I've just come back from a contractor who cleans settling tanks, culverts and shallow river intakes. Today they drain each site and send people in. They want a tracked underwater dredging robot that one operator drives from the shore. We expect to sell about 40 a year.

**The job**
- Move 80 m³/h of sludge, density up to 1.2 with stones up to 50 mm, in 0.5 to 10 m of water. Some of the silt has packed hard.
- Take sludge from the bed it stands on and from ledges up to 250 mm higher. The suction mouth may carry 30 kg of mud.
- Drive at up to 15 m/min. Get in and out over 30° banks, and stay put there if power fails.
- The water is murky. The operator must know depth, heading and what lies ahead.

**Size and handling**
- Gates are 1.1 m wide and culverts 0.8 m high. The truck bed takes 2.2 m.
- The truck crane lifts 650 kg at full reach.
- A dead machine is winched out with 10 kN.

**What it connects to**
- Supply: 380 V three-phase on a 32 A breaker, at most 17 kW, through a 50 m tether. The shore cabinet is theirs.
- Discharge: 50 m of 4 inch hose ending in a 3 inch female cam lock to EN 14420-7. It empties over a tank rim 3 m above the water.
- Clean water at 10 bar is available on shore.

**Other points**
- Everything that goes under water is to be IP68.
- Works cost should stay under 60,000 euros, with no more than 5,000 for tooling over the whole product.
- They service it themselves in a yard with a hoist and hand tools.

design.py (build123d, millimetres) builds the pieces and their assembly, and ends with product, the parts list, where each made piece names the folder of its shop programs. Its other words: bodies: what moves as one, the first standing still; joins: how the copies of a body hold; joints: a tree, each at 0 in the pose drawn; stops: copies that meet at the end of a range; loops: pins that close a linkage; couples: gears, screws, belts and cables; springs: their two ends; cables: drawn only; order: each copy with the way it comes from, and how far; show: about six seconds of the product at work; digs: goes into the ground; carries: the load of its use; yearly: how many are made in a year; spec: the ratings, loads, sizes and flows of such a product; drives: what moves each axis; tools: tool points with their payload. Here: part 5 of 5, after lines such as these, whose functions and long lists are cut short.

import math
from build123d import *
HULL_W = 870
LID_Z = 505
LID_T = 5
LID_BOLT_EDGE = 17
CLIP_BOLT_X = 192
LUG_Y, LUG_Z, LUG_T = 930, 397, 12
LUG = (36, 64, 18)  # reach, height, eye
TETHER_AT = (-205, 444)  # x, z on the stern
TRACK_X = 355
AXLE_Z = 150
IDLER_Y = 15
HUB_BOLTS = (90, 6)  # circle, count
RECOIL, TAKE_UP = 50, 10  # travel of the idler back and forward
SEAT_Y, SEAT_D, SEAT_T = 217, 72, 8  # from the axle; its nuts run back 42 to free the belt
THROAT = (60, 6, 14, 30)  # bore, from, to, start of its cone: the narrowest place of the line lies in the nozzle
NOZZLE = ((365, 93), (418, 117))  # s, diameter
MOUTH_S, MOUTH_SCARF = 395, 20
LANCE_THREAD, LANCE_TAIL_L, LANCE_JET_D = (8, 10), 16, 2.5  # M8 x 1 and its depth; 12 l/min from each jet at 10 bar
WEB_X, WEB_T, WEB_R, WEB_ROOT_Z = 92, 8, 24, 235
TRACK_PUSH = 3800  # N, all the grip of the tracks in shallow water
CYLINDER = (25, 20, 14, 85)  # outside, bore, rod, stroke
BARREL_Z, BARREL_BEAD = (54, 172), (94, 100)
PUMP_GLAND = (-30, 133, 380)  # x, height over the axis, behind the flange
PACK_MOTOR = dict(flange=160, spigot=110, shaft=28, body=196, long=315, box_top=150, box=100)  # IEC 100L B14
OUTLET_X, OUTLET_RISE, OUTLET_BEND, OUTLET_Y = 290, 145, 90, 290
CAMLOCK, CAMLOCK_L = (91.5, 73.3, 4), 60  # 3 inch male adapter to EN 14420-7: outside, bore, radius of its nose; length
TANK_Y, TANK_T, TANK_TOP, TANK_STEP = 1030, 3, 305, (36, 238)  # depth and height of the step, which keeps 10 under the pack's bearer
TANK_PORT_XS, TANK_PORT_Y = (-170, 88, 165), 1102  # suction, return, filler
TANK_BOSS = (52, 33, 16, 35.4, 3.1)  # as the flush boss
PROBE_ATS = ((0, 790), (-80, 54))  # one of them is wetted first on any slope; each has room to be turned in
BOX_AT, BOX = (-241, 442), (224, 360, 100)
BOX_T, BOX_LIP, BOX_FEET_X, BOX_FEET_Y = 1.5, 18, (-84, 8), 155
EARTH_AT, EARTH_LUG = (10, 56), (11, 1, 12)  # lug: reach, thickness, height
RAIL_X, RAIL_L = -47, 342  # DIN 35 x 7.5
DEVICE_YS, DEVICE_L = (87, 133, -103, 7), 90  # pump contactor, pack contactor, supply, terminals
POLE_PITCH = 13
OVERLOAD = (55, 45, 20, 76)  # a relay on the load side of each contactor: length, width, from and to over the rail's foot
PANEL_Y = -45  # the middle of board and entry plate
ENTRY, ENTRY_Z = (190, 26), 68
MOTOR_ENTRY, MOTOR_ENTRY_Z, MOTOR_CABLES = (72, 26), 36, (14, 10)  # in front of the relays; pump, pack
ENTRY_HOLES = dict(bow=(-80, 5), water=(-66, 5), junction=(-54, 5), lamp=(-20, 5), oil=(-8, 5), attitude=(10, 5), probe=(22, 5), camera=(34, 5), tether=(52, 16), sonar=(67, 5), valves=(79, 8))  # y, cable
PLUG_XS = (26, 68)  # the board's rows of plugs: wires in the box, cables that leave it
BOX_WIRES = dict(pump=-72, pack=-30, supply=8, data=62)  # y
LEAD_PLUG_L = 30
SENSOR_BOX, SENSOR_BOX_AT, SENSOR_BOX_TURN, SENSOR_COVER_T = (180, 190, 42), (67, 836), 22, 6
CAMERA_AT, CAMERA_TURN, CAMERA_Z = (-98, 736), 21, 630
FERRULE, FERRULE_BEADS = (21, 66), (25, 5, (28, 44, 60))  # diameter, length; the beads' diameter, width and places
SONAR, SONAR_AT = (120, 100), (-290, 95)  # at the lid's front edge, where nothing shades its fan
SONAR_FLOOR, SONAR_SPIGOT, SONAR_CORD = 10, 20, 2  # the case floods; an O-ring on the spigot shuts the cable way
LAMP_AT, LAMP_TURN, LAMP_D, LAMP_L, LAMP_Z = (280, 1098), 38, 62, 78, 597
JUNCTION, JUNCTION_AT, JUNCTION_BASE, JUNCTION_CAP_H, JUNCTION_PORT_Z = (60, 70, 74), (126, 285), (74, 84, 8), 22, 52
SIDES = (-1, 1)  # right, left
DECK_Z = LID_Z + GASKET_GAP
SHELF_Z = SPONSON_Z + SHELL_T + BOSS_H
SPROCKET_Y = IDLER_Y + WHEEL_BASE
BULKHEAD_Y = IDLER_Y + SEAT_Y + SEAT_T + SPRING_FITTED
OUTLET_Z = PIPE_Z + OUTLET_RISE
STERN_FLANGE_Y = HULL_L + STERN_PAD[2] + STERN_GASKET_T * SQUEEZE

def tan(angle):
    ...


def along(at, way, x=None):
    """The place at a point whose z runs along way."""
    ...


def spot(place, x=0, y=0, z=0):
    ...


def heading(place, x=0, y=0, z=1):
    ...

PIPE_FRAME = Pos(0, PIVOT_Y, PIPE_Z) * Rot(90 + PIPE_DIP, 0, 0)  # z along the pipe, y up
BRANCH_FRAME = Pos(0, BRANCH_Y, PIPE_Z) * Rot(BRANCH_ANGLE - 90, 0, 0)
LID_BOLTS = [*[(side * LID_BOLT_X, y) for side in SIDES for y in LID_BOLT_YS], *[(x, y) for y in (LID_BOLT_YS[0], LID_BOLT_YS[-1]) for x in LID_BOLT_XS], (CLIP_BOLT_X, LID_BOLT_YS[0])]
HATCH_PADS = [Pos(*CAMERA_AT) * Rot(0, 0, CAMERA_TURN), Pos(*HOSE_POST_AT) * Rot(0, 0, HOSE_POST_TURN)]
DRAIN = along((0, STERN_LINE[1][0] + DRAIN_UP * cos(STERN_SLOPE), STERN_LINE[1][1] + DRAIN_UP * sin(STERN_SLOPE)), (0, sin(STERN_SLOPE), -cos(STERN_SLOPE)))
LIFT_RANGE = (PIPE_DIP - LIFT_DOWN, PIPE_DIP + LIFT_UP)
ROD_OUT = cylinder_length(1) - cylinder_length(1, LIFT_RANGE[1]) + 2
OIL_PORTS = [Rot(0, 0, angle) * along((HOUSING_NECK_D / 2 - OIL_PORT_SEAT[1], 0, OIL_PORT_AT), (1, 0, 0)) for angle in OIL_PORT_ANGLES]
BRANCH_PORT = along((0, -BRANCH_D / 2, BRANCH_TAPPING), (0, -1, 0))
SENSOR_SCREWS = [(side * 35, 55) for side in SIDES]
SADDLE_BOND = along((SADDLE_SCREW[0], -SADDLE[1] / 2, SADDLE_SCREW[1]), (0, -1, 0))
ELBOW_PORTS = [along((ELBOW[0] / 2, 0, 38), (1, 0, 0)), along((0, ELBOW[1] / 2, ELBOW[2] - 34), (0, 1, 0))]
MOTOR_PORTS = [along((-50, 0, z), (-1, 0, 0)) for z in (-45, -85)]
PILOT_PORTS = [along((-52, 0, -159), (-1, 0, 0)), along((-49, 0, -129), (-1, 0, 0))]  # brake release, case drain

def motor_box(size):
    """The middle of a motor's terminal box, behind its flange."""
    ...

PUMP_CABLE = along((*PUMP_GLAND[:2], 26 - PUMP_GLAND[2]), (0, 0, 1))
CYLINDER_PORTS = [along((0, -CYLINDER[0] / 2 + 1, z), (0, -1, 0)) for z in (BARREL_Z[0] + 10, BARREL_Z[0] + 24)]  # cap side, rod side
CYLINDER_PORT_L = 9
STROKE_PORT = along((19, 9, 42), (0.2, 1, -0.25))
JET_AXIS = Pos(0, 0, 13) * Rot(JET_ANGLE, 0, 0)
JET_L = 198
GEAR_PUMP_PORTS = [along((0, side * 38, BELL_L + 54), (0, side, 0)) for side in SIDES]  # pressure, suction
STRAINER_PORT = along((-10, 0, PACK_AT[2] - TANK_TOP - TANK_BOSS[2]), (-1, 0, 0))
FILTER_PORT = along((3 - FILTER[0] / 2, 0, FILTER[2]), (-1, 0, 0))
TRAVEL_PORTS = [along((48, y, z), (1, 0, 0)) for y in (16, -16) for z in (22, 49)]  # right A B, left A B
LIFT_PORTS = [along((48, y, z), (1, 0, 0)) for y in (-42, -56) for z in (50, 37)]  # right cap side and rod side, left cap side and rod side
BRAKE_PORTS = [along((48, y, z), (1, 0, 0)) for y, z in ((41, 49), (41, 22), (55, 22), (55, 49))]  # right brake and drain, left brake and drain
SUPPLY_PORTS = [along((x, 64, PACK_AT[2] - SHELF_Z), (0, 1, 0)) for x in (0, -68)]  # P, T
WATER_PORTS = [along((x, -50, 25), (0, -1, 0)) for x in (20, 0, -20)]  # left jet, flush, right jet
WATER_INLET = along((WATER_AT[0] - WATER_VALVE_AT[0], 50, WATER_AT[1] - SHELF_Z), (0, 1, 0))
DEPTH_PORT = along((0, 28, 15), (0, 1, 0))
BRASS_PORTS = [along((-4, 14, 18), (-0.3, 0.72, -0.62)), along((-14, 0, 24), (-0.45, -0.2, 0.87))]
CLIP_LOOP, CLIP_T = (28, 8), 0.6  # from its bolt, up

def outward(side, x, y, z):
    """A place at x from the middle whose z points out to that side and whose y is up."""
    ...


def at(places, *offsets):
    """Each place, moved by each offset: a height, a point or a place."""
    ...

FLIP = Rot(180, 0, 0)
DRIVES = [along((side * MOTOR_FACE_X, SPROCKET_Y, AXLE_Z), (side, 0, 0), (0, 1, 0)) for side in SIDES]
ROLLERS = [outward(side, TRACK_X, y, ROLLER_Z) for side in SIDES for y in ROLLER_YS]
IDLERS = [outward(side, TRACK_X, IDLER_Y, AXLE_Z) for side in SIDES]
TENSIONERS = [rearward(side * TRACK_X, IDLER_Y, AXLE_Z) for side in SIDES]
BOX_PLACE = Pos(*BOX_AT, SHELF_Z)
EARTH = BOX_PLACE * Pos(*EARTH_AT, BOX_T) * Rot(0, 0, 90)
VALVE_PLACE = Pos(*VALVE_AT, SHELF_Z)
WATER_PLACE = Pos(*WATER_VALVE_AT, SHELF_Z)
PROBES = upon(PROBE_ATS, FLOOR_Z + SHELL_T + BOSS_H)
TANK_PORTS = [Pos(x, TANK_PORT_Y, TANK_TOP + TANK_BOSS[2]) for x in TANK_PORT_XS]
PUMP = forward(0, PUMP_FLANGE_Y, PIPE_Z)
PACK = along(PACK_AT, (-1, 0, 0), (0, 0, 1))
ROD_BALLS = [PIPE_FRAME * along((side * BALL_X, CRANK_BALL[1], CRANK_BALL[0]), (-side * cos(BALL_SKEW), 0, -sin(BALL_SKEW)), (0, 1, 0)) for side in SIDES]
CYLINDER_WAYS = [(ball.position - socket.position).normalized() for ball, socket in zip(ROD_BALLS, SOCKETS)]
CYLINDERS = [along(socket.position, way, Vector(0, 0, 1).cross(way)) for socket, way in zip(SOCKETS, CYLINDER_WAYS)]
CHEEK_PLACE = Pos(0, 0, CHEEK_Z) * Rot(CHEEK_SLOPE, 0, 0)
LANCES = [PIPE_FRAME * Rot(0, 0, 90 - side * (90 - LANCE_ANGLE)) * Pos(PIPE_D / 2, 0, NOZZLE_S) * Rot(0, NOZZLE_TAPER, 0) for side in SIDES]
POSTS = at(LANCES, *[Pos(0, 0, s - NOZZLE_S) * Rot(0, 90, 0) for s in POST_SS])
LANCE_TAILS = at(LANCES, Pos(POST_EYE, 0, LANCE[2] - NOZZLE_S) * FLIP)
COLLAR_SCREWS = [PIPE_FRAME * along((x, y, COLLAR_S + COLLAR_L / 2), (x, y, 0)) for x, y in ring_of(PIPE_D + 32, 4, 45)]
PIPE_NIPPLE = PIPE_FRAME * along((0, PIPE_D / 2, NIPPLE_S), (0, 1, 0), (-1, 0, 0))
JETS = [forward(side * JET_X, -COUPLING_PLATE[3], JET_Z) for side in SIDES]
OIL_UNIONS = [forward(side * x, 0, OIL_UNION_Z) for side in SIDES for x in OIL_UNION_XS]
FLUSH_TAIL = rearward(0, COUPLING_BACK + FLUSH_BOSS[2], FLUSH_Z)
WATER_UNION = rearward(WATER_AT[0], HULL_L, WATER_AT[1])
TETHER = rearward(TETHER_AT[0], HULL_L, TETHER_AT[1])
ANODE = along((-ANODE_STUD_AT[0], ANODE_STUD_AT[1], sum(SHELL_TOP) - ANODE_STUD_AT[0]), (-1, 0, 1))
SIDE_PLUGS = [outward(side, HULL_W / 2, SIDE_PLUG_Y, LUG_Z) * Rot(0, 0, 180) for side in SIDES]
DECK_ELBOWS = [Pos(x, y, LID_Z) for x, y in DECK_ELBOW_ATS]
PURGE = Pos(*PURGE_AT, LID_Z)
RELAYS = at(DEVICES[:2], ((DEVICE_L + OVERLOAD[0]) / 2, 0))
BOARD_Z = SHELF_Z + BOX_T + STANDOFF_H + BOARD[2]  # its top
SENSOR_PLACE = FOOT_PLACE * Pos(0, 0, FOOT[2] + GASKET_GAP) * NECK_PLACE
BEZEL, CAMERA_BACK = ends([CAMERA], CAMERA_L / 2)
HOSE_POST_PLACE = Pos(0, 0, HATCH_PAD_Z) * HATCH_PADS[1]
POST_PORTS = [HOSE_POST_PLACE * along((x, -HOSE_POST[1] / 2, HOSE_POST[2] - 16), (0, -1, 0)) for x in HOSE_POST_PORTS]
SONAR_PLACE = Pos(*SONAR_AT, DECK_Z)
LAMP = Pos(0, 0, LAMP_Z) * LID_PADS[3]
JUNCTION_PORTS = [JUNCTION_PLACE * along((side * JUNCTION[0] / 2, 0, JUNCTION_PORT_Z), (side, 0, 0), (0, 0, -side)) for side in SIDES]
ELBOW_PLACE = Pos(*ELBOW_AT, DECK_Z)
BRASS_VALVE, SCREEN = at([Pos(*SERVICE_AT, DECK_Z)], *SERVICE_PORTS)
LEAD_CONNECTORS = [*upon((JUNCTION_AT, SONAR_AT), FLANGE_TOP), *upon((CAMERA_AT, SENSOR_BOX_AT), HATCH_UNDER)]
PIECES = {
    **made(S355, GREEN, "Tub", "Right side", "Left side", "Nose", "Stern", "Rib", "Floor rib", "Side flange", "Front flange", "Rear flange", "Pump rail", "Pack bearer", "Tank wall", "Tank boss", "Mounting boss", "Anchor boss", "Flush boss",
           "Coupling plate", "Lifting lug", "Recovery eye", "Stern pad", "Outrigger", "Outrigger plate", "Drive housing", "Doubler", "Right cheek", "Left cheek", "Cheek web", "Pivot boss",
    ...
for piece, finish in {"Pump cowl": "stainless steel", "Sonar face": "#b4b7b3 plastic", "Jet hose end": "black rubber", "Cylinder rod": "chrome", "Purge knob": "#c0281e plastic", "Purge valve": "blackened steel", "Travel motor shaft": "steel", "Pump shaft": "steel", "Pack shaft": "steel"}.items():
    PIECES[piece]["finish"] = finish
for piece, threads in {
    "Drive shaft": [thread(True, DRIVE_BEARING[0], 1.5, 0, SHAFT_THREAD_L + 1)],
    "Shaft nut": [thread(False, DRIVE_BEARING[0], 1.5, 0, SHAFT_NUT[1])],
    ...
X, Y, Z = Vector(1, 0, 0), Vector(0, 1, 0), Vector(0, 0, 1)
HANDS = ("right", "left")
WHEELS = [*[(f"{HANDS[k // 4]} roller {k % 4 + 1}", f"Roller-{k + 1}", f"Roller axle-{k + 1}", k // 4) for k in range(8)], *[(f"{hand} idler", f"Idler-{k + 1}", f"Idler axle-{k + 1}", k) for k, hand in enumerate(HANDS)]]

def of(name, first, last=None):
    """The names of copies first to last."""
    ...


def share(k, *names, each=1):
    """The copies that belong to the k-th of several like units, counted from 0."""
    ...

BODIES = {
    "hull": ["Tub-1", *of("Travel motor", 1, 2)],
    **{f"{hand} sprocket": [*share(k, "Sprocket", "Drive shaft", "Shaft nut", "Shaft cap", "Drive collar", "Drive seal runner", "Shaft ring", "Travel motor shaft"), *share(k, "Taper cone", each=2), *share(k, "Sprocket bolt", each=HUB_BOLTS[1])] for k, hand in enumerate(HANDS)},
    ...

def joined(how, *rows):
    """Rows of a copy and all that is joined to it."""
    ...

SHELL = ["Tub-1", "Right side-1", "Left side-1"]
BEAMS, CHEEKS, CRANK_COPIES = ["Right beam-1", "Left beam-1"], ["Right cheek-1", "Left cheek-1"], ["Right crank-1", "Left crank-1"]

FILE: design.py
JOINS = [
    *joined("weld", ["Tub-1", *SHELL[1:], "Tank wall-1", *of("Pack bearer", 1, 2), *of("Outrigger", 1, 4), *of("Doubler", 1, 2), *of("Drive housing", 1, 2), *of("Mounting boss", 12, 17), *of("Floor rib", 1, 2), *of("Floor rib", 4, 5)],
            *[[plate, *SHELL] for plate in ("Nose-1", "Stern-1", *of("Rib", 1, 3))], *[[rib, *of("Pump rail", 1, 2)] for rib in of("Rib", 1, 2)],
            ["Right side-1", "Side flange-1", "Lifting lug-1", "Front lug-1", "Anode stud-1", *of("Mounting boss", 1, 9)], ["Left side-1", "Side flange-2", "Lifting lug-2", "Front lug-2", *of("Mounting boss", 10, 11)],
            # The lid flange is welded tight all round its corner joints, and to nose and stern from below, where the mill leaves the seam
            *[[flange, "Front flange-1", "Rear flange-1", *of("Rib", 1, 3)] for flange in of("Side flange", 1, 2)], ["Tank wall-1", *of("Tank boss", 1, 3)],
            ["Floor rib-3", "Nose-1", *SHELL[1:]], ["Nose-1", "Front flange-1", "Coupling plate-1", "Inlet tube-1", *of("Anchor boss", 1, 2), *CHEEKS, *of("Cheek web", 1, 2)], ["Stern-1", "Rear flange-1", "Tank wall-1", "Recovery eye-1", "Stern pad-1", "Drain boss-1", *of("Floor rib", 4, 5)],
            *[share(k, "Outrigger", "Outrigger plate") for k in range(4)], *[share(k, "Drive housing", "Doubler") for k in range(2)], *[[*share(k, "Cheek web", "Pivot boss", "Stop pad"), CHEEKS[k]] for k in range(2)],
            *[[CHEEKS[k], *share(k, "Stop pad")] for k in range(2)],
            ["Flush branch-1", "Inlet tube-1", "Flush reducer-1"], ["Flush neck-1", "Flush reducer-1", "Coupling plate-1"], ["Coupling plate-1", "Flush boss-1"],
            *[[BEAMS[k], *share(k, "Spring bulkhead")] for k in range(2)], *[[*share(k, "Fork back"), *share(k, "Fork arm", each=2)] for k in range(2)], *[share(k, "Spring seat", "Spring guide") for k in range(2)],
            ["Discharge pipe-1", "Stern flange-1", "Camlock-1"], *[[f"Strut-{k + 1}", CRANK_COPIES[k], "Collar-1"] for k in range(2)], ["Crossbar-1", "Handle-1"], ["Nozzle-1", "Suction pipe-1", *of("Lance post", 1, 4)],
            ["Lid-1", *of("Lid rib", 1, 5), *of("Eye boss", 1, 4), "Valve boss-1", "Link block-1"], ["Camera saddle-1", "Camera barrel-1"]),
    *joined("press", *[[*share(k, "Drive housing", "Drive seal"), *share(k, "Taper cup", each=2)] for k in range(2)], *[[*share(k, "Drive shaft", "Shaft cap", "Drive collar"), *share(k, "Taper cone", each=2)] for k in range(2)],
            *[share(k, "Drive collar", "Drive seal runner") for k in range(2)], *[[*share(k, "Seal collar", "Wheel seal seat"), WHEELS[k // 2][2]] for k in range(2 * len(WHEELS))],
            *[[wheel, *share(k, "Bearing outer ring", "Wheel seal", each=2)] for k, (_, wheel, _, _) in enumerate(WHEELS)],
            ["Control box-1", *of("Board nut", 1, 6), *of("Sheet nut", 1, 6)],  # clinched: the sheet flows into each nut's undercut
            *[[CRANK_COPIES[k], *share(k, "Pivot bush")] for k in range(2)],
            ["Pack shaft-1", "Shaft coupling-1"],  # keyed and held by the hub's set screw
            ["Sleeve-1", "Inlet tube-1"], ["Sleeve cuff-1", "Suction pipe-1"],  # pushed on, then squeezed by the sleeve clamps; sleeve and cuff are one moulding
            *[[CHEEKS[k], *share(k, "Cable bush", each=2)] for k in range(2)]),
    *joined("clamp", ["Flush band-1", "Flush branch-1", "Flush reducer-1"], ["Pipe coupling-1", "Inlet tube-1", "Pump cover-1"], ["Pipe coupling-2", "Discharge pipe-1", "Pump volute-1"],
            ["Sleeve-1", "Sleeve clamp-1"], ["Sleeve cuff-1", "Sleeve clamp-2"], ["Suction pipe-1", "Pipe elbow-1"],
            ["Device rail-1", *of("Contactor", 1, 2), "Power supply-1", "Terminal block-1"], ["Contactor-1", "Pump overload-1"], ["Contactor-2", "Pack overload-1"], ["Cylinder barrel-2", "Stroke sensor-1"]),
    *joined("snap", ["Control box-1", "Entry plate-1", "Motor entry plate-1"]),
    *joined("glue", ["Camera bezel-1", "Window-1"]),
]


def joint(name, kind, on, place, axis, **more):
    return {"name": name, "type": kind, "on": on, "moves": more.pop("moves", name), "at": spot(place), "axis": axis, **more}


JOINTS = [
    *[joint(f"{hand} sprocket", "hinge", "hull", Pos(side * TRACK_X, SPROCKET_Y, AXLE_Z), X) for hand, side in zip(HANDS, SIDES)],
    joint("lift", "hinge", "hull", PIPE_FRAME, -X, moves="pipe", range=LIFT_RANGE, flexes="Sleeve-1"),
    joint("pump", "hinge", "hull", PUMP, Y, moves="pump rotor"),
    joint("pack", "hinge", "hull", PACK, X, moves="pack rotor"),
    *[joint(f"{hand} fork", "slide", "hull", place, Y, range=[0, RECOIL]) for hand, place in zip(HANDS, IDLERS)],
    *[joint(body, "hinge", "hull" if "roller" in body else f"{HANDS[k]} fork", place, X) for (body, _, _, k), place in zip(WHEELS, ROLLERS + IDLERS)],
    *[joint(f"{hand} barrel", "ball", "hull", place, heading(place), range={"tilt": [-12, 12], "lean": [-12, 12], "turn": [-5, 5]}) for hand, place in zip(HANDS, CYLINDERS)],
    *[joint(f"{hand} rod", "slide", f"{hand} barrel", place * Pos(0, 0, BARREL_Z[1]), heading(place), range=[-ROD_OUT, CYLINDER[3] - ROD_OUT]) for hand, place in zip(HANDS, CYLINDERS)],
]


# Order of assembly

def put(names, *moves):
    """One step; the moves lead from its place outward."""
    names = [names] if isinstance(names, str) else names
    return {"put": names, **({"path": moves} if moves[1:] else {"from": moves[0].normalized(), "travel": moves[0].length} if moves else {})}


def group(name, moves, *inner):
    """Steps that are built aside and then put in as one."""
    return [{"group": name, "steps": list(inner)}, put(f"@{name}", *moves)]


def out_of(place, far):
    return Vector(heading(place)) * far


def wheel_steps(k, out):
    _, wheel, shaft, _ = WHEELS[k]
    return [put(shaft), put(wheel, out * 200), *[put([f"{name}-{2 * k + end}" for name in names], out * way * 100)
            for end, way in ((1, 1), (2, -1)) for names in (("Bearing inner ring", "Bearing outer ring"), ("Seal sleeve",), ("Wheel seal", "Wheel seal seat"), ("Axle ring",), ("Seal collar",))]]


def drive_steps(k):
    out, outer, inner = X * SIDES[k], 2 * k + 1, 2 * k + 2
    return [put([f"Taper cup-{outer}", f"Taper cone-{outer}"], out * 250), put(share(k, "Drive seal", "Drive seal runner"), out * 250),
            *group(f"{HANDS[k]} shaft", [out * 300], put(share(k, "Drive shaft")), put(share(k, "Shaft ring"), out * -150), put(share(k, "Drive collar"), out * -150)),
            put([f"Taper cup-{inner}", f"Taper cone-{inner}"], out * -70, Z * 500), put(share(k, "Shaft nut"), out * -70, Z * 500), put(share(k, "Pilot ring"), out * -70, Z * 500),
            put(share(k, "Travel motor", "Travel motor shaft"), out * -70, Z * 500),
            put(share(k, "Motor screw", each=2), out * -35, Y * 62, Z * 500), put(share(k, "Shaft cap"), out * 150), put(share(k, "Sprocket"), out * 150), put(share(k, "Sprocket bolt", each=HUB_BOLTS[1]), out * 150),
            *[put(plug, out_of(port, 15), Y * 350) for plug, port in zip(share(1 + k, "Port plug", each=3), at([DRIVES[k]], *OIL_PORTS))][::SIDES[k]]]  # the drain first; oil goes in until it runs from the level hole


def track_steps(k):
    hand, out, nuts = HANDS[k], X * SIDES[k], [*share(k, "Jam nut", each=2), *share(k, "Tension nut")]
    fork = group(f"{hand} tensioner", [Y * -710], put(share(k, "Fork back")), put(share(k, "Fork arm", each=2), Z * 100), put(share(k, "Tension rod"), Y * 200), *[put(nut, Y * 200) for nut in nuts],
                 *group(f"{hand} seat", [Y * 200], put(share(k, "Spring seat")), put(share(k, "Spring guide"), Y * 50)), put(share(k, "Recoil spring"), Y * 500), *group(f"{hand} idler", [Y * -200], *wheel_steps(8 + k, out)))
    rollers = [step for n in range(4 * k, 4 * k + 4) for step in group(WHEELS[n][0], [Z * -150], *wheel_steps(n, out))]
    bolts = share(k, "Roller bolt", each=8)
    return [*group(f"{hand} track", [out * 250], put(BEAMS[k]), put(share(k, "Spring bulkhead"), Z * -200), *fork, put(share(k, "Stop nut"), Y * 300), put(share(k, "Slide bush"), out * 60), put(share(k, "Idler bolt"), out * 60),
                   *[put(share(k, name), out * -100) for name in ("Guard bush", "Idler guard", "Guard bolt")], *rollers, put(bolts[::2], out * 60), put(bolts[1::2], out * -80)),
            put(share(k, "Beam screw", each=8), out * 250),
            {"put": share(k, "Rubber track"), "in_place": "wound"}]  # endless: with the idler run back, it goes on from the side together with the sprocket


def each_side(name, far, each=1):
    return [put(share(k, name, each=each), X * side * far) for k, side in enumerate(SIDES)]


ALONG_PIPE, PIPE_UP = out_of(PIPE_FRAME, 1), Vector(heading(PIPE_FRAME, y=1, z=0))
ORDER = [
    put("Tub-1"), put([*of("Rib", 1, 3), *of("Floor rib", 1, 2)], Z * 550), put("Right side-1", X * -300), put("Left side-1", X * 300),
    *group("stern", [Y * 100], put("Stern-1"), put(of("Floor rib", 4, 5), Y * -100)), put("Tank wall-1", Z * 550),  # the stern's ribs are welded to the tub before the wall shuts them off
    put([*of("Pump rail", 1, 2), *of("Pack bearer", 1, 2), *of("Tank boss", 1, 3), *of("Mounting boss", 1, 17)], Z * 550), put("Nose-1", Y * -100), put("Floor rib-3", Z * 200),
    put("Coupling plate-1", Y * -100), put("Drain boss-1", out_of(DRAIN, 30), Y * 200), put("Anode stud-1", out_of(ANODE, 100)),
    put([*of("Anchor boss", 1, 2), "Flush boss-1", *of("Side flange", 1, 2)], Z * 200), put(["Front flange-1", "Rear flange-1"], Z * 100), put(["Recovery eye-1", "Stern pad-1"], Y * 100),
    *each_side("Lifting lug", 100), *each_side("Front lug", 100), *each_side("Outrigger", 300, 2), *each_side("Outrigger plate", 300, 2), *each_side("Drive housing", 300), *each_side("Doubler", 300),
    put(CHEEKS, Y * -300), put(of("Cheek web", 1, 2), Z * -350), put(of("Stop pad", 1, 2), Z * -300), *each_side("Pivot boss", 400),
    *group("inlet", [Y * -350], put("Inlet tube-1"), put("Flush branch-1", Z * 150), put("Flush band-1", out_of(BRANCH_FRAME, 80)),  # the band opens, and goes on after weld and paint
           put("Flush reducer-1", out_of(BRANCH_FRAME, 50)), put("Flush neck-1", out_of(BRANCH_FRAME, 50))),
    # Here the lid flange is milled, the drive housings and pivot bosses are bored in line, the flush line is tried at 15 bar, and the hull is leak-tested and painted; the tank is flushed through its drain
    *drive_steps(0), *drive_steps(1), *track_steps(0), *track_steps(1),
    put([*of("Jet coupling", 1, 2), *of("Jet hose end", 1, 2)], Y * -50, Z * 400), put(of("Oil union", 1, 4), Y * -40, Z * -320), put([*of("Lock nut", 1, 2), *of("Union nut", 1, 4), "Flush tail-1"], Y * 55, Z * 300),
    put(["Tether connector-1", "Water union-1", "Vent valve-1"], Y * 100), put(["Tether nut-1"], Y * -50, Z * 200), put("Lock nut-3", Y * -50, X * -60, Z * 200), put("Lock nut-6", Y * -50, X * 60, Z * 200),
    *each_side("Side connector", 100), put("Lock nut-4", X * 100, Z * 200), put("Lock nut-5", X * -100, Z * 200),
    put("Drain plug-1", out_of(DRAIN, 20), Y * 200), put("Water valve-1", X * -50, Z * 250), put(of("Valve screw", 5, 6), Z * 250),
    put(of("Leak probe", 1, 2), Z * 25, Y * 15, Z * 500), put("Pipe coupling-1", Y * 60, Z * 400), put(share(0, "Pump motor", "Pump cowl", "Pump shaft", "Pump lantern", "Pump seal", "Pump volute", "Pump cover", "Impeller"), Y * 40, Z * 500),
    put(of("Pump bolt", 1, 4), Z * 500), put("Pipe coupling-2", Y * 40, Z * 250), put("Stern gasket-1", Y * 100),
    *group("discharge", [Y * 1000], put("Discharge pipe-1"), put("Stern flange-1", Y * 50), put("Camlock-1", Y * 50)), put(of("Stern bolt", 1, 4), Y * 100),
    put(["Strainer-1", "Filler-1"], Z * 550),
    *group("power pack", [Z * 350], put(share(0, "Pack motor", "Pack cowl", "Pack shaft")), put("Shaft coupling-1", X * -100), put("Bell housing-1", X * -150), put(of("Pack screw", 1, 4), X * -150),
           put(share(0, "Gear pump", "Gear pump shaft"), X * -100), put(of("Pack screw", 5, 8), X * -150)),
    put(of("Pack bolt", 1, 4), Z * 350), put("Return filter-1", Z * 550), put("Valve bank-1", Z * 250), put(of("Valve screw", 1, 4), Z * 250),
    *group("box", [Z * 250], put("Control box-1"), put([*of("Board nut", 1, 6), *of("Sheet nut", 1, 2)], Z * -20), *[put([f"Sheet nut-{3 + k}", f"Sheet nut-{5 + k}"], Z * -10, X * side * -30, Z * 50) for k, side in enumerate(SIDES)]),
    put("Earth lug-1", Z * 250), put("Earth washer-1", Z * 250), put([*of("Box screw", 1, 5), *of("Standoff", 1, 6)], Z * 250), put("Controller board-1", X * -12 + Z * 60, Z * 200), put(of("Board screw", 1, 6), Z * 250), put(["Entry plate-1", "Motor entry plate-1"], X * 15, Z * 200),
    *group("devices", [Z * 250], put("Device rail-1"), *[put(device, Y * 400) for device in ("Power supply-1", "Terminal block-1", *of("Contactor", 1, 2))], put(["Pump overload-1", "Pack overload-1"], X * 30)), put(of("Sheet screw", 1, 2), Z * 250),
    put("Control cover-1", Z * 250), put(of("Sheet screw", 3, 6), Z * 250),
    put(of("Cable bush", 1, 4), out_of(CHEEK_PLACE, -40), Z * -400), put("Branch tail-1", out_of(BRANCH_FRAME * BRANCH_PORT, 30), Y * -300),
    *[step for k, hand in enumerate(HANDS) for step in (put(share(k, "Ball socket", "Ball pin"), Y * -350), *group(
        f"{hand} cylinder", [CYLINDER_WAYS[k] * 25, Z * 400], put(share(k, "Cylinder barrel", "Cylinder rod")), put(share(k, "Rod end", "Rod ball"), CYLINDER_WAYS[k] * 50), *[put("Stroke sensor-1", CYLINDER_WAYS[k] * -160)] * k))],
    *group("sleeve", [Y * -300], put(["Sleeve-1", "Sleeve cuff-1"]), put("Sleeve clamp-1", Y * 50), put("Sleeve clamp-2", ALONG_PIPE * 50)),

    *group("frame", [ALONG_PIPE * 400], put("Collar-1"), put(of("Strut", 1, 2), ALONG_PIPE * -100), put(CRANK_COPIES, ALONG_PIPE * -100), put("Pivot bush-1", X * 40, Z * 200), put("Pivot bush-2", X * -40, Z * 200),
           *group("nozzle", [ALONG_PIPE * 300], put("Suction pipe-1"), put("Nozzle-1", ALONG_PIPE * 100), *[put(share(k, "Lance post", each=2), out_of(POSTS[2 * k], 80)) for k in range(2)],
                  *[step for k, lance in enumerate(LANCES) for step in (put(share(k, "Lance"), out_of(lance, 160)), put(share(k, "Lance screw", each=2), out_of(POSTS[2 * k], 80)),
                                                                        put(share(k, "Lance jet"), out_of(lance, 12), out_of(POSTS[2 * k], 80)), put(share(k, "Lance tail"), out_of(lance, -12), out_of(POSTS[2 * k], 80)))]),
           put("Pipe elbow-1", ALONG_PIPE * -200), *[put(f"Collar screw-{k + 1}", out_of(place, 150)) for k, place in enumerate(COLLAR_SCREWS)]),
    *each_side("Pivot pin", 400), *[put(share(k, "Rod screw"), out_of(ball, 45), Z * 400) for k, ball in enumerate(ROD_BALLS)],
    *group("crossbar", [PIPE_UP * 400], put("Crossbar-1"), put("Handle-1", PIPE_UP * 50)), put(of("Crossbar bolt", 1, 2), PIPE_UP * 400),
    put("Lid gasket-1", Z * 100),
    *group("lid", [Z * 200], put("Lid-1"), put([*of("Lid rib", 1, 5), *of("Eye boss", 1, 4), "Valve boss-1", "Link block-1"], Z * -100), put(of("Lead connector", 1, 2), Z * -100), put([*of("Pad gasket", 1, 4), "Sonar gasket-1"], Z * 100),
           *group("hatch", [Z * 100], put("Hatch-1"), put(of("Lead connector", 3, 4), Z * -50), put("Hatch gasket-1", Z * -50), put(of("Pad gasket", 5, 6), Z * 100),
                  *group("sensor foot", [Z * 100], put("Sensor foot-1"), put("Foot gasket-1", Z * -50)), put("Hose post-1", Z * 100), put("Port plug-1", out_of(HOSE_POST_PLACE * Rot(0, -90, 0), 150)),
                  put(of("Hose ferrule", 1, 2), out_of(POST_PORTS[0], 30), Z * 150),
                  *group("camera", [Z * 200], put("Camera barrel-1"), put("Camera saddle-1", Z * -50), put("Saddle screw-1", out_of(HATCH_PADS[0] * SADDLE_BOND, 100)),
                         *group("bezel", [out_of(BEZEL, 100)], put("Camera bezel-1"), put("Window-1", out_of(BEZEL, 50)), put("Camera ring-1", out_of(BEZEL, -50))), put(of("Bezel screw", 1, 4), out_of(BEZEL, 100)),
                         *group("camera cap", [out_of(CAMERA_BACK, 150)], put("Camera cap-1"), put("Camera ring-2", out_of(BEZEL, 50)), put("Camera-1", out_of(BEZEL, 50)), put(of("Module screw", 3, 4), out_of(BEZEL, 150))),
                         put(of("Camera screw", 1, 4), out_of(CAMERA_BACK, 100))),
                  put(of("Deck screw", 21, 29), Z * -100), put("Neck gasket-1", Z * 150), put("Sensor box-1", Z * 150), put([*of("Neck screw", 1, 4), "Attitude sensor-1"], Z * 150), put(of("Module screw", 1, 2), Z * 150),
                  put("Cover gasket-1", Z * 150), put("Sensor cover-1", Z * 150), put(of("Cover screw", 1, 6), Z * 150)),
           put(["Sonar foot-1", "Lamp post-1", "Junction block-1", "Elbow housing-1", "Service block-1"], Z * 250), put(of("Deck screw", 1, 20), Z * -100),
           *group("sounder", [Z * 250], put(["Sonar-1", "Sonar face-1"]), put("Sonar gasket-2", Z * -80), put("Spigot seal-1", Z * -30)), put(["Lamp-1", "Junction gasket-1"], Z * 250), put("Junction cap-1", Z * 250), put(["Sonar case-1", *of("Junction screw", 1, 4)], Z * 250), put("Sonar gasket-3", Z * 250),
           put("Sonar cap-1", Z * 250), put(of("Sonar screw", 1, 4), Z * 250), put(of("Base screw", 1, 4), Z * 250), put("Depth sensor-1", X * -15, Z * 200), put("Gland-1", X * 15, Z * 200), put("Hose tail-1", X * 15, Z * 200), put("Hose tail-2", Y * 15, Z * 200),
           put(of("Port plug", 2, 3), X * -15, Z * 200), put(of("Foot screw", 1, 2), Y * -15, Z * 250), put("Brass valve-1", Y * -15, Z * 200), put("Depth screen-1", Y * 15, Z * 200), put(["Purge valve-1", "Purge knob-1"], Z * 200), put(of("Deck elbow", 1, 2), Z * 200)),
    put("Cable clip-1", Z * 100), put([*of("Lid bolt", 1, len(LID_BOLTS)), *of("Eye plug", 1, 4)], Z * 100),
]


# Cables and hoses

def run(diameter, start, way, *corners, end, bend=4, finish="black rubber"):
    """From the place start, leaving it for the length way, round its corners at up to bend diameters, to end = (place, length).
    A place or corner that isn't on the hull is given as (body, place)."""
    def split_off(item):
        return item if isinstance(item, tuple) and isinstance(item[0], str) else ("hull", item)

    (first, head), (last, tail) = split_off(start), split_off(end[0])
    rows = [(first, spot(head)), *[(first, spot(head, z=way))] * bool(way), *map(split_off, corners), *[(last, spot(tail, z=end[1]))] * bool(end[1]), (last, spot(tail))]
    points = [Vector(point) for _, point in rows]
    legs = [b - a for a, b in zip(points, points[1:])]
    spans = [0, *[tan(a.get_angle(b) / 2) for a, b in zip(legs, legs[1:])], 0]
    room = [leg.length / max(a + b, 1e-6) for leg, a, b in zip(legs, spans, spans[1:])]
    through = [[first, points[0], legs[0].normalized()]]
    for k in range(1, len(legs)):
        reach = spans[k] * min(bend * diameter, room[k - 1], room[k])
        for heads, sign in ((legs[k - 1].normalized(), -1), (legs[k].normalized(), 1)):
            point = points[k] + heads * (sign * reach)
            if min((point - through[-1][1]).length, (point - points[-1]).length) > 1:
                through.append([rows[k][0], point, heads])
    return {"d": diameter, "finish": finish, "through": [*through, [last, points[-1], legs[-1].normalized()]]}


def tip(place, length):
    return place * Pos(0, 0, length)


def on_pipe(x, up, s):
    return "pipe", spot(PIPE_FRAME, x, up, s)


EXIT_Z, EXIT_Y = SHELF_Z + ENTRY_Z, BOX_AT[1] + PANEL_Y
DEVICE_FACE_X = RAIL_X + DEVICE_L / 2
LANE_Z = 444  # over the machinery, under the lid's ribs
LEAD_LOOP = (170, 245)  # x, y of the corner of the junction lead's loop, which pays out as the lid is hoisted
ORANGE, BLUE_LEAD, GREY_LEAD = "#d96a10 plastic", "#1c4fb0 plastic", "grey plastic"


def device(y, z, side=1):
    """A terminal of a device, in the box's own sizes; side 1 faces the board."""
    return BOX_PLACE * along((RAIL_X + side * DEVICE_L / 2, y, z), X * side)


def overload(k, z):
    """A terminal at the free end of an overload relay."""
    return RELAYS[k] * along((OVERLOAD[0] / 2, 0, z - BOX_T), X)


def plug(row, y):
    return Pos(BOX_AT[0] + PLUG_XS[row], EXIT_Y + y, BOARD_Z)


def power(k, reach, *corners, end):
    """From its overload relay through the motors' entry plate to x = reach."""
    start = overload(k, MOTOR_ENTRY_Z)
    return run(MOTOR_CABLES[k], start, reach - start.position.X, *corners, end=end, finish=ORANGE)


def signal(name, reach, *corners, end):
    """From its plug on the board through the entry plate to x = reach."""
    y, diameter = ENTRY_HOLES[name]
    return run(diameter, plug(1, y), EXIT_Z - BOARD_Z, (reach, EXIT_Y + y, EXIT_Z), *corners, end=end, finish=GREY_LEAD)


def lid_plug(k):
    """The end of a lead under its connector."""
    return LEAD_CONNECTORS[k] * FLIP * Pos(0, 0, LEAD_PLUG_L), 0


PACK_ENTRY = PACK * along((PACK_MOTOR["box"] / 2 + 6, PACK_MOTOR["box_top"] - 24, motor_box(PACK_MOTOR)), X)
SENSOR_LEAD = SENSOR_PLACE * along((0, SENSOR_SCREWS[0][1] - 22, 25), -Y)
JUNCTION_LEAD = JUNCTION_PORTS[0] * FLIP * Pos(0, 0, 11)
CLIP_AT = (CLIP_BOLT_X + CLIP_LOOP[0], LID_BOLT_EDGE, LID_Z + CLIP_LOOP[1])
BARRELS = [f"{hand} barrel" for hand in HANDS]

# Supply rails
#   380 V 3 ~ 32 A with neutral: shore cabinet with its residual-current and 32 A breakers, tether, Tether connector, Terminal block, which fuses
#     pack and supply. The earth core goes on to both motors and, by a screw of its own, to box and hull; the lid is bonded by its bolts, whose
#     seats are bare. The shore's stop button opens the cabinet's contactors and so cuts every drive; the valves then spring to centre, which vents
#     the brake lines to the tank: the travel brakes go on, and hold 400 N m each against 180 on a bank of 35 degrees. A wet leak probe has the
#     cabinet cut the power and stop its water pump.
#   Each motor's overload relay and thermal contacts lie in series with its contactor's coil. The board pulls the contactor in for 0.2 s, and it then
#     holds by its own auxiliary contact: after a trip it stays out, however the motor cools, until it is switched off and on again from the shore.
#     The board reads both chains and reports which has tripped. Nothing in the hull is reset by hand.
#   The tether's grip hooks into the Recovery eye. The right Side connector is a capped spare.
#   Leads in the hull are tied to the ribs; those to the lid hang free, and unplug under it once it is hoisted 200. Ties are left out
#   24 V 6.25 A: Power supply, fuse F1 on the Controller board; 4.9 A with all loads and one coil of each section on. Each branch to deck, water valve and tank has a self-resetting fuse.
#   5 V 0.2 A: the board's converter, for its processor and bus.
# Load                                 driver or input             cable
#   Pump motor 11 kW, 22 A             Contactor-1 on J3           pump, 4 x 4 + 2 x 0.75 mm2, from the Pump overload
#   Pack motor 3 kW, 6.6 A             Contactor-2 on J4           pack, 4 x 1.5 + 2 x 0.75 mm2, from the Pack overload
#   Travel motors and lift cylinders   six valve coils on J5       valves, with the oil pressure sensor; oil through the hoses and the brake lines
#   Water valve, 2 x 0.4 A             J6, jets and flush          water
#   Lamp, 0.9 A                        J7                          lamp, through the left Side connector
#   Depth sensor, Stroke sensor        J8, two 4 to 20 mA inputs   junction, and on over the nose
#   Oil level and temperature          J9                          oil
#   Leak probes                        J10, J15                    probe, bow
#   Attitude sensor, Sonar             J11, J12, RS-485            attitude, sonar
#   Camera                             J13, video through to J2    camera
#   Commands and video                 J2                          data pairs of the tether
CABLES = [
    run(ENTRY_HOLES["tether"][1], device(PANEL_Y + ENTRY_HOLES["tether"][0], ENTRY_Z), 191, (-52, 640, EXIT_Z), (TETHER_AT[0], 770, TETHER_AT[1]), end=(TETHER * FLIP * Pos(0, 0, 22), 0)),
    power(0, PUMP_GLAND[0], end=(PUMP * PUMP_CABLE, 20)),
    power(1, -85, (-85, 630, SHELF_Z + MOTOR_ENTRY_Z), (-110, 790, LANE_Z), (-155, 850, LANE_Z), (-155, PACK_ENTRY.position.Y, LANE_Z), (-80, PACK_ENTRY.position.Y, 477), end=(PACK_ENTRY, 41)),
    *[run(4, device(30 + 8 * k, 66 - 6 * k, -1), 14, end=(device(DEVICE_YS[0] + POLE_PITCH * (1 - k), 66 - 6 * k, -1), 14), finish=ORANGE) for k in range(3)],  # 4 mm2 from the terminals to the pump's contactor
    *[run(3, device(12 - 17.5 * k, 46 - 5 * k, -1), 14, end=(device(DEVICE_YS[1] + POLE_PITCH * (k - 1), 46 - 5 * k, -1), 14), finish=ORANGE) for k in range(3)],  # 1.5 mm2 from the fuses to the pack's
    run(4, device(EARTH_AT[1] - EARTH_LUG[0], 60), EARTH_AT[0] - DEVICE_FACE_X, end=(EARTH * Pos(-EARTH_LUG[0], 0, EARTH_LUG[2]), 0), finish="#8fb82a plastic"),  # earth
    run(3.5, device(-40, 26), 14, end=(device(-70, 26), 14), finish=ORANGE),  # phase and neutral to the supply
    run(3.5, device(-62, 40), PLUG_XS[0] - DEVICE_FACE_X, end=(plug(0, BOX_WIRES["supply"]), SHELF_Z + 40 - BOARD_Z), finish=BLUE_LEAD),
    run(3.5, device(PANEL_Y + BOX_WIRES["data"], 32), PLUG_XS[0] - DEVICE_FACE_X, end=(plug(0, BOX_WIRES["data"]), 0), finish=BLUE_LEAD),
    # Four cores to each starter; the short links from relay to coil and auxiliary contact are left out
    *[run(4.5, overload(k, z), reach, spot(BOX_PLACE, DEVICE_FACE_X + OVERLOAD[0] + reach, 62, z), spot(BOX_PLACE, 45, 40, z), spot(BOX_PLACE, 45, PANEL_Y + BOX_WIRES[name] + 25, z), end=(plug(0, BOX_WIRES[name]), SHELF_Z + z - BOARD_Z), finish=BLUE_LEAD)
      for k, (name, reach, z) in enumerate((("pump", 16, 48), ("pack", 24, 54)))],
    signal("water", 130, (235, 520, LANE_Z), (335, 600, LANE_Z), (335, 880, LANE_Z), end=(WATER_PLACE * along((0, -42, 78), -Y), 40)),
    signal("bow", -108, (-108, 300, LANE_Z), (-108, PROBE_ATS[1][1] + 50, LANE_Z), (*PROBE_ATS[1], LANE_Z), end=(tip(PROBES[1], 28), 0)),
    signal("junction", -86, (-66, 331, 450), (-66, LEAD_LOOP[1], 450), (*LEAD_LOOP, 450), (LEAD_LOOP[0], JUNCTION_AT[1], 450), (*JUNCTION_AT, 450), end=lid_plug(0)),
    run(5, tip(LEAD_CONNECTORS[0], LID_T), DECK_Z + JUNCTION_PORT_Z - LID_Z, end=(JUNCTION_LEAD, 0), finish=GREY_LEAD),
    run(4, JUNCTION_PORTS[1] * FLIP * Pos(0, 0, 9), 0, end=(Pos(0, 0, 6) * JUNCTION_LEAD, 0), finish=GREY_LEAD),  # the stroke sensor's pair, to the terminals that it shares
    signal("lamp", 100, (215, 700, LANE_Z), (315, 740, 436), (362, 800, LUG_Z), end=(SIDE_PLUGS[1] * FLIP * Pos(0, 0, 16), 57)),
    signal("oil", 85, (232, 840, 430), (232, TANK_PORT_Y, 430), end=(tip(TANK_PORTS[2], 52), 430 - 52 - TANK_TOP - TANK_BOSS[2])),
    signal("attitude", 67, (SENSOR_BOX_AT[0], 700, 440), (*SENSOR_BOX_AT, 440), end=lid_plug(3)),
    run(5, tip(LEAD_CONNECTORS[3], LID_T), 0, spot(SENSOR_PLACE, z=25), end=(SENSOR_LEAD, 0), finish=GREY_LEAD),
    signal("probe", 0, (0, PROBE_ATS[0][1] + 12, EXIT_Z), end=(tip(PROBES[0], 28), 40)),
    signal("camera", -32, (-32, 690, 440), (*CAMERA_AT, 452), end=lid_plug(2)),
    run(5, tip(LEAD_CONNECTORS[2], LID_T), 0, end=(Pos(*CAMERA_AT, CAMERA_Z - 25), 0), finish=GREY_LEAD),
    signal("sonar", -100, (-84, 464, LANE_Z), (-84, 205, LANE_Z), (-84, 150, 460), (*SONAR_AT, 450), end=lid_plug(1)),
    run(5, tip(LEAD_CONNECTORS[1], LID_T), 0, end=(tip(SONAR_PLACE, SONAR_FLOOR), 0), finish=GREY_LEAD),
    signal("valves", -96, (-100, 634, 428), (-232, 642, 438), (-264, 700, 468), (-264, 750, 468), end=(VALVE_PLACE * Pos(30, 48, 84), 36)),
    # Oil: suction DN16, pressure DN10, return DN12, motors DN6, brakes and drains DN3, cylinders DN2
    run(22, tip(TANK_PORTS[0] * STRAINER_PORT, 14), 68, end=(tip(PACK * GEAR_PUMP_PORTS[1], 24), 0)),
    run(16, tip(PACK * GEAR_PUMP_PORTS[0], 24), 0, end=(tip(VALVE_PLACE * SUPPLY_PORTS[0], 22), 0)),
    run(18, tip(VALVE_PLACE * SUPPLY_PORTS[1], 22), 90, *[(x, TANK_PORT_Y, 416) for x in (-330, -170)], end=(tip(TANK_PORTS[1] * FILTER_PORT, 20), 128)),
    *[run(13, tip(VALVE_PLACE * TRAVEL_PORTS[k], 22), reach, end=(tip(DRIVES[0] * MOTOR_PORTS[k], 25), 76)) for k, reach in enumerate((60, 88))],
    *[run(13, tip(VALVE_PLACE * TRAVEL_PORTS[2 + k], 22), reach, (reach - 120, 772, SHELF_Z + high), (x, 772, SHELF_Z + high), end=(tip(DRIVES[1] * MOTOR_PORTS[1 - k], 25), 76))
      for k, (reach, high, x) in enumerate(((100, 22, 123), (128, 49, 163)))],
    # Each brake has a line of its own from the shuttle between spool and load-holding valves, so the pressure that these trap on a slope never reaches it
    *[run(7, tip(VALVE_PLACE * port, 14), motor.position.X - tip(VALVE_PLACE * port, 14).position.X, end=(tip(motor, 14), 70)) for port, motor in zip(BRAKE_PORTS, at(DRIVES, *PILOT_PORTS))],
    # The lift's ports, the unions and the cylinders' ports are counted alike: the upper ports feed both cap sides, the lower both rod sides
    *[run(7, tip(VALVE_PLACE * port, 14), x + 200, (x, (VALVE_PLACE * port).position.Y, z), *corners, end=(union * FLIP * Pos(0, 0, 26), reach)) for port, union, (x, z, corners, reach) in zip(LIFT_PORTS, OIL_UNIONS, (
        (-170, 321, [(-170, 90, 321)], 14), (-179, 321, [(-179, 90, 321)], 14), (-170, 332, [(-170, 76, 332), (40, 76, 332)], 50), (-179, 332, [(-179, 65, 332), (120, 65, 332)], 39)))],
    *[run(6, tip(OIL_UNIONS[2 * k + port], 18), 34 + 14 * port, end=((BARRELS[k], tip(CYLINDERS[k] * CYLINDER_PORTS[port], CYLINDER_PORT_L)), 37)) for k in range(2) for port in range(2)],
    # Water from the shore for the jets and the flush line, in braided hose for 40 bar with crimped ends; the hoses over the pivot have slack for the lowest dip
    run(16, WATER_UNION * FLIP * Pos(0, 0, 26), 0, end=(tip(WATER_PLACE * WATER_INLET, 22), 0), finish=BLUE_LEAD),
    *[run(10, tip(WATER_PLACE * port, 22), 30, *[(x, y, (WATER_PLACE * port).position.Z) for y in (870, 248)], (x, lane, 424), end=(tail, lane - tail.position.Y), finish=BLUE_LEAD)
      for port, x, lane, tail in zip(WATER_PORTS, (368, 356, 344), (68, 80, 92), (JETS[1] * FLIP * Pos(0, 0, 36), tip(FLUSH_TAIL, 20), JETS[0] * FLIP * Pos(0, 0, 36)))],
    *[run(10, tip(JETS[k] * JET_AXIS, JET_L), way, *[on_pipe(*corner) for corner in corners], end=(("pipe", tip(LANCE_TAILS[1 - k], LANCE_TAIL_L)), reach), bend=12)
      for k, (way, corners, reach) in enumerate(((26, [(-98, 52, -8), (-52, 86, 52), (17, 57, 178), (62, 30, 201)], 10), (26, [(96, 54, -8), (48, 82, 50), (0, 88, 117), (-67, 41, 193)], 13)))],
    run(9, tip(BRANCH_FRAME * BRANCH_PORT, 16), 18, on_pipe(0, 130, -58), on_pipe(0, 48, 20), on_pipe(0, 72, 80), end=(("pipe", PIPE_NIPPLE * along((0, -22, 12), -Y)), 20), bend=12),
    *[run(2, jet * JET_AXIS * along((side * 16, 0, 128), (side, 0, 1)), 12, end=(outward(side, WEB_X, -190, 272) * FLIP, 12), finish="stainless steel") for side, jet in zip(SIDES, JETS)],  # safety wires of the jet hoses
    run(15, tip(ELBOW_PLACE * ELBOW_PORTS[1], 18), 42, (-150, 419, 569), (-77, 405, 665), end=(tip(BRASS_VALVE * BRASS_PORTS[0], 20), 67), bend=12),
    run(12, tip(ELBOW_PLACE * ELBOW_PORTS[0], 18), 12, (-62, 168, 502), end=(DECK_ELBOWS[1] * along((0, -28, 28), -Y), 35), bend=12),
    run(17, tip(POST_PORTS[0], FERRULE[1]), 25, (43, 365, 572), (76, 124, 542), (-40, 149, 511), end=(DECK_ELBOWS[0] * along((0, -28, 28), -Y), 70), bend=12),
    run(16, tip(POST_PORTS[1], FERRULE[1]), 24, (43, 453, 574), end=(tip(JUNCTION_PORTS[0] * DEPTH_PORT, 16), 44), bend=12),
    run(12, tip(BRASS_VALVE * BRASS_PORTS[1], 20), 25, (-31, 181, 528), (78, 192, 528), end=(PURGE * along((0, -34, 28), -Y), 65), bend=12),
    run(12, JUNCTION_PORTS[1] * Pos(0, 0, -9), 38, spot(JUNCTION_PORTS[1], z=86), (280, 132, 526), *[(CLIP_AT[0], y, CLIP_AT[2]) for y in (48, CLIP_AT[1], -49)], (192, -68, 437),
        end=(("left barrel", CYLINDERS[1] * STROKE_PORT), 12), bend=12),
    run(5, LAMP * Pos(LAMP_L / 2 - 11, -8, -LAMP_D / 2 - 4) * FLIP, 54, (325, 1009, 518), (392, 915, 512), end=(SIDE_PLUGS[1] * along((0, -38, 16), -Y), 59), bend=10),
]

product = {
    "name": "Tracked underwater dredging robot",
    "yearly": 40,  # made to order, an estimate
    "pieces": PIECES,
    "bodies": BODIES,
    "joins": JOINS,
    "joints": JOINTS,
    "loops": [{"type": "ball", "between": [f"{hand} rod", "pipe"], "at": spot(ball), "axis": X} for hand, ball in zip(HANDS, ROD_BALLS)],
    "couples": [{"follows": body, "drive": f"{HANDS[k]} sprocket", "between": [wheel, f"Sprocket-{k + 1}"], "belt": f"Rubber track-{k + 1}"} for body, wheel, _, k in WHEELS],
    "stops": [*[{"joint": "lift", "at": LIFT_RANGE[0], "between": [crank, f"Stop pad-{k + 1}"]} for k, crank in enumerate(CRANK_COPIES)],
              *[{"joint": f"{hand} fork", "at": end, "between": pair} for k, hand in enumerate(HANDS) for end, pair in ((0, share(k, "Stop nut", "Spring bulkhead")), (RECOIL, [*share(k, "Slide bush"), BEAMS[k]]))]],
    "springs": [{"copy": f"Recoil spring-{k + 1}", "from": [f"{HANDS[k]} fork", spot(place, z=SEAT_Y + SEAT_T)], "to": ["hull", spot(place, z=BULKHEAD_Y - IDLER_Y)]} for k, place in enumerate(TENSIONERS)],
    "drives": [  # the travel motors have spring brakes; the lift is held by its load-holding valves
        *[{"joint": f"{hand} sprocket", "by": share(k, "Travel motor", "Travel motor shaft"), "rated": 190, "peak": 400, "speed": 126, "brake": True} for k, hand in enumerate(HANDS)],
        {"joint": "lift", "by": ["Cylinder barrel-2", "Cylinder rod-2"], "rated": 250, "peak": 290, "speed": 10, "brake": True},  # both cylinders, 3.8 kN on a lever of 76 at least
        {"joint": "pump", "by": ["Pump motor-1", "Pump shaft-1"], "rated": 72, "peak": 160, "speed": 8700},
        {"joint": "pack", "by": ["Pack motor-1", "Pack shaft-1"], "rated": 20, "peak": 48, "speed": 8640},
    ],
    "tools": [{"on": "Nozzle-1", "at": spot(PIPE_FRAME, z=MOUTH_S), "payload_kg": 30}],  # mud at the mouth, an estimate
    "carries": [{"on": ["Nozzle-1"], "newtons": 300}],
    "digs": ["Nozzle-1", *of("Lance", 1, 2)],
    "cables": CABLES,
    "order": ORDER,
    "show": [
        {"move": {"lift": LIFT_RANGE[1], "pack": 360}, "seconds": 1.2},
        {"move": {"right sprocket": 144, "left sprocket": 144, "pack": 720}, "seconds": 1.5, "steady": True},
        {"move": {"lift": -15, "pack": 1080}, "seconds": 1.5},
        {"move": {"pump": 1440, "right sprocket": 216, "left sprocket": 180, "pack": 1440}, "seconds": 1.5, "steady": True},
        {"move": {"lift": 0, "pack": 1800}, "seconds": 0.8},
    ],
    "spec": {
        "size": [HULL_W + 2 * LUG[0], None, None],  # over the lugs; 900 over the tracks
        "grams": 480000,
        "volts": 380,
        "watts": 17000,
        # No vents. The pump motor's jacket gives its loss to the slurry. The compensator holds the oil 0.8 MPa over the load: 0.15 kW at rest and 0.5 kW
        # at the grip that the tracks have under water, which is 25 K over 0.2 m2 of wetted tank; the pack stops at 70 C. The pack motor, valves and
        # electrics leave 0.5 kW in the air, which is 15 K over 3.5 m2 of hull.
        "ip": 68,
        # It hangs level from four lugs on a spreader, and any two of them carry twice its weight
        "loads": [{"on": "Recovery eye-1", "newtons": 10000, "way": Y}, *[{"on": lug, "newtons": 5400, "way": Z} for lug in (*of("Lifting lug", 1, 2), *of("Front lug", 1, 2))],
                  {"on": "Idler-2", "newtons": 2500, "way": X}, {"on": "Nozzle-1", "newtons": TRACK_PUSH, "way": Y, "at": spot(PIPE_FRAME, z=MOUTH_S)}],
        # Slurry, taken as water; the pump works once 0.4 m of water covers the ground
        "flows": [{"of": "water", "bar": 1.8, "in": spot(PIPE_FRAME, z=NOZZLE[0][0]), "out": (OUTLET_X, STERN_FLANGE_Y + CAMLOCK_L / 2, OUTLET_Z), "bore": THROAT[0]}],
    },
}
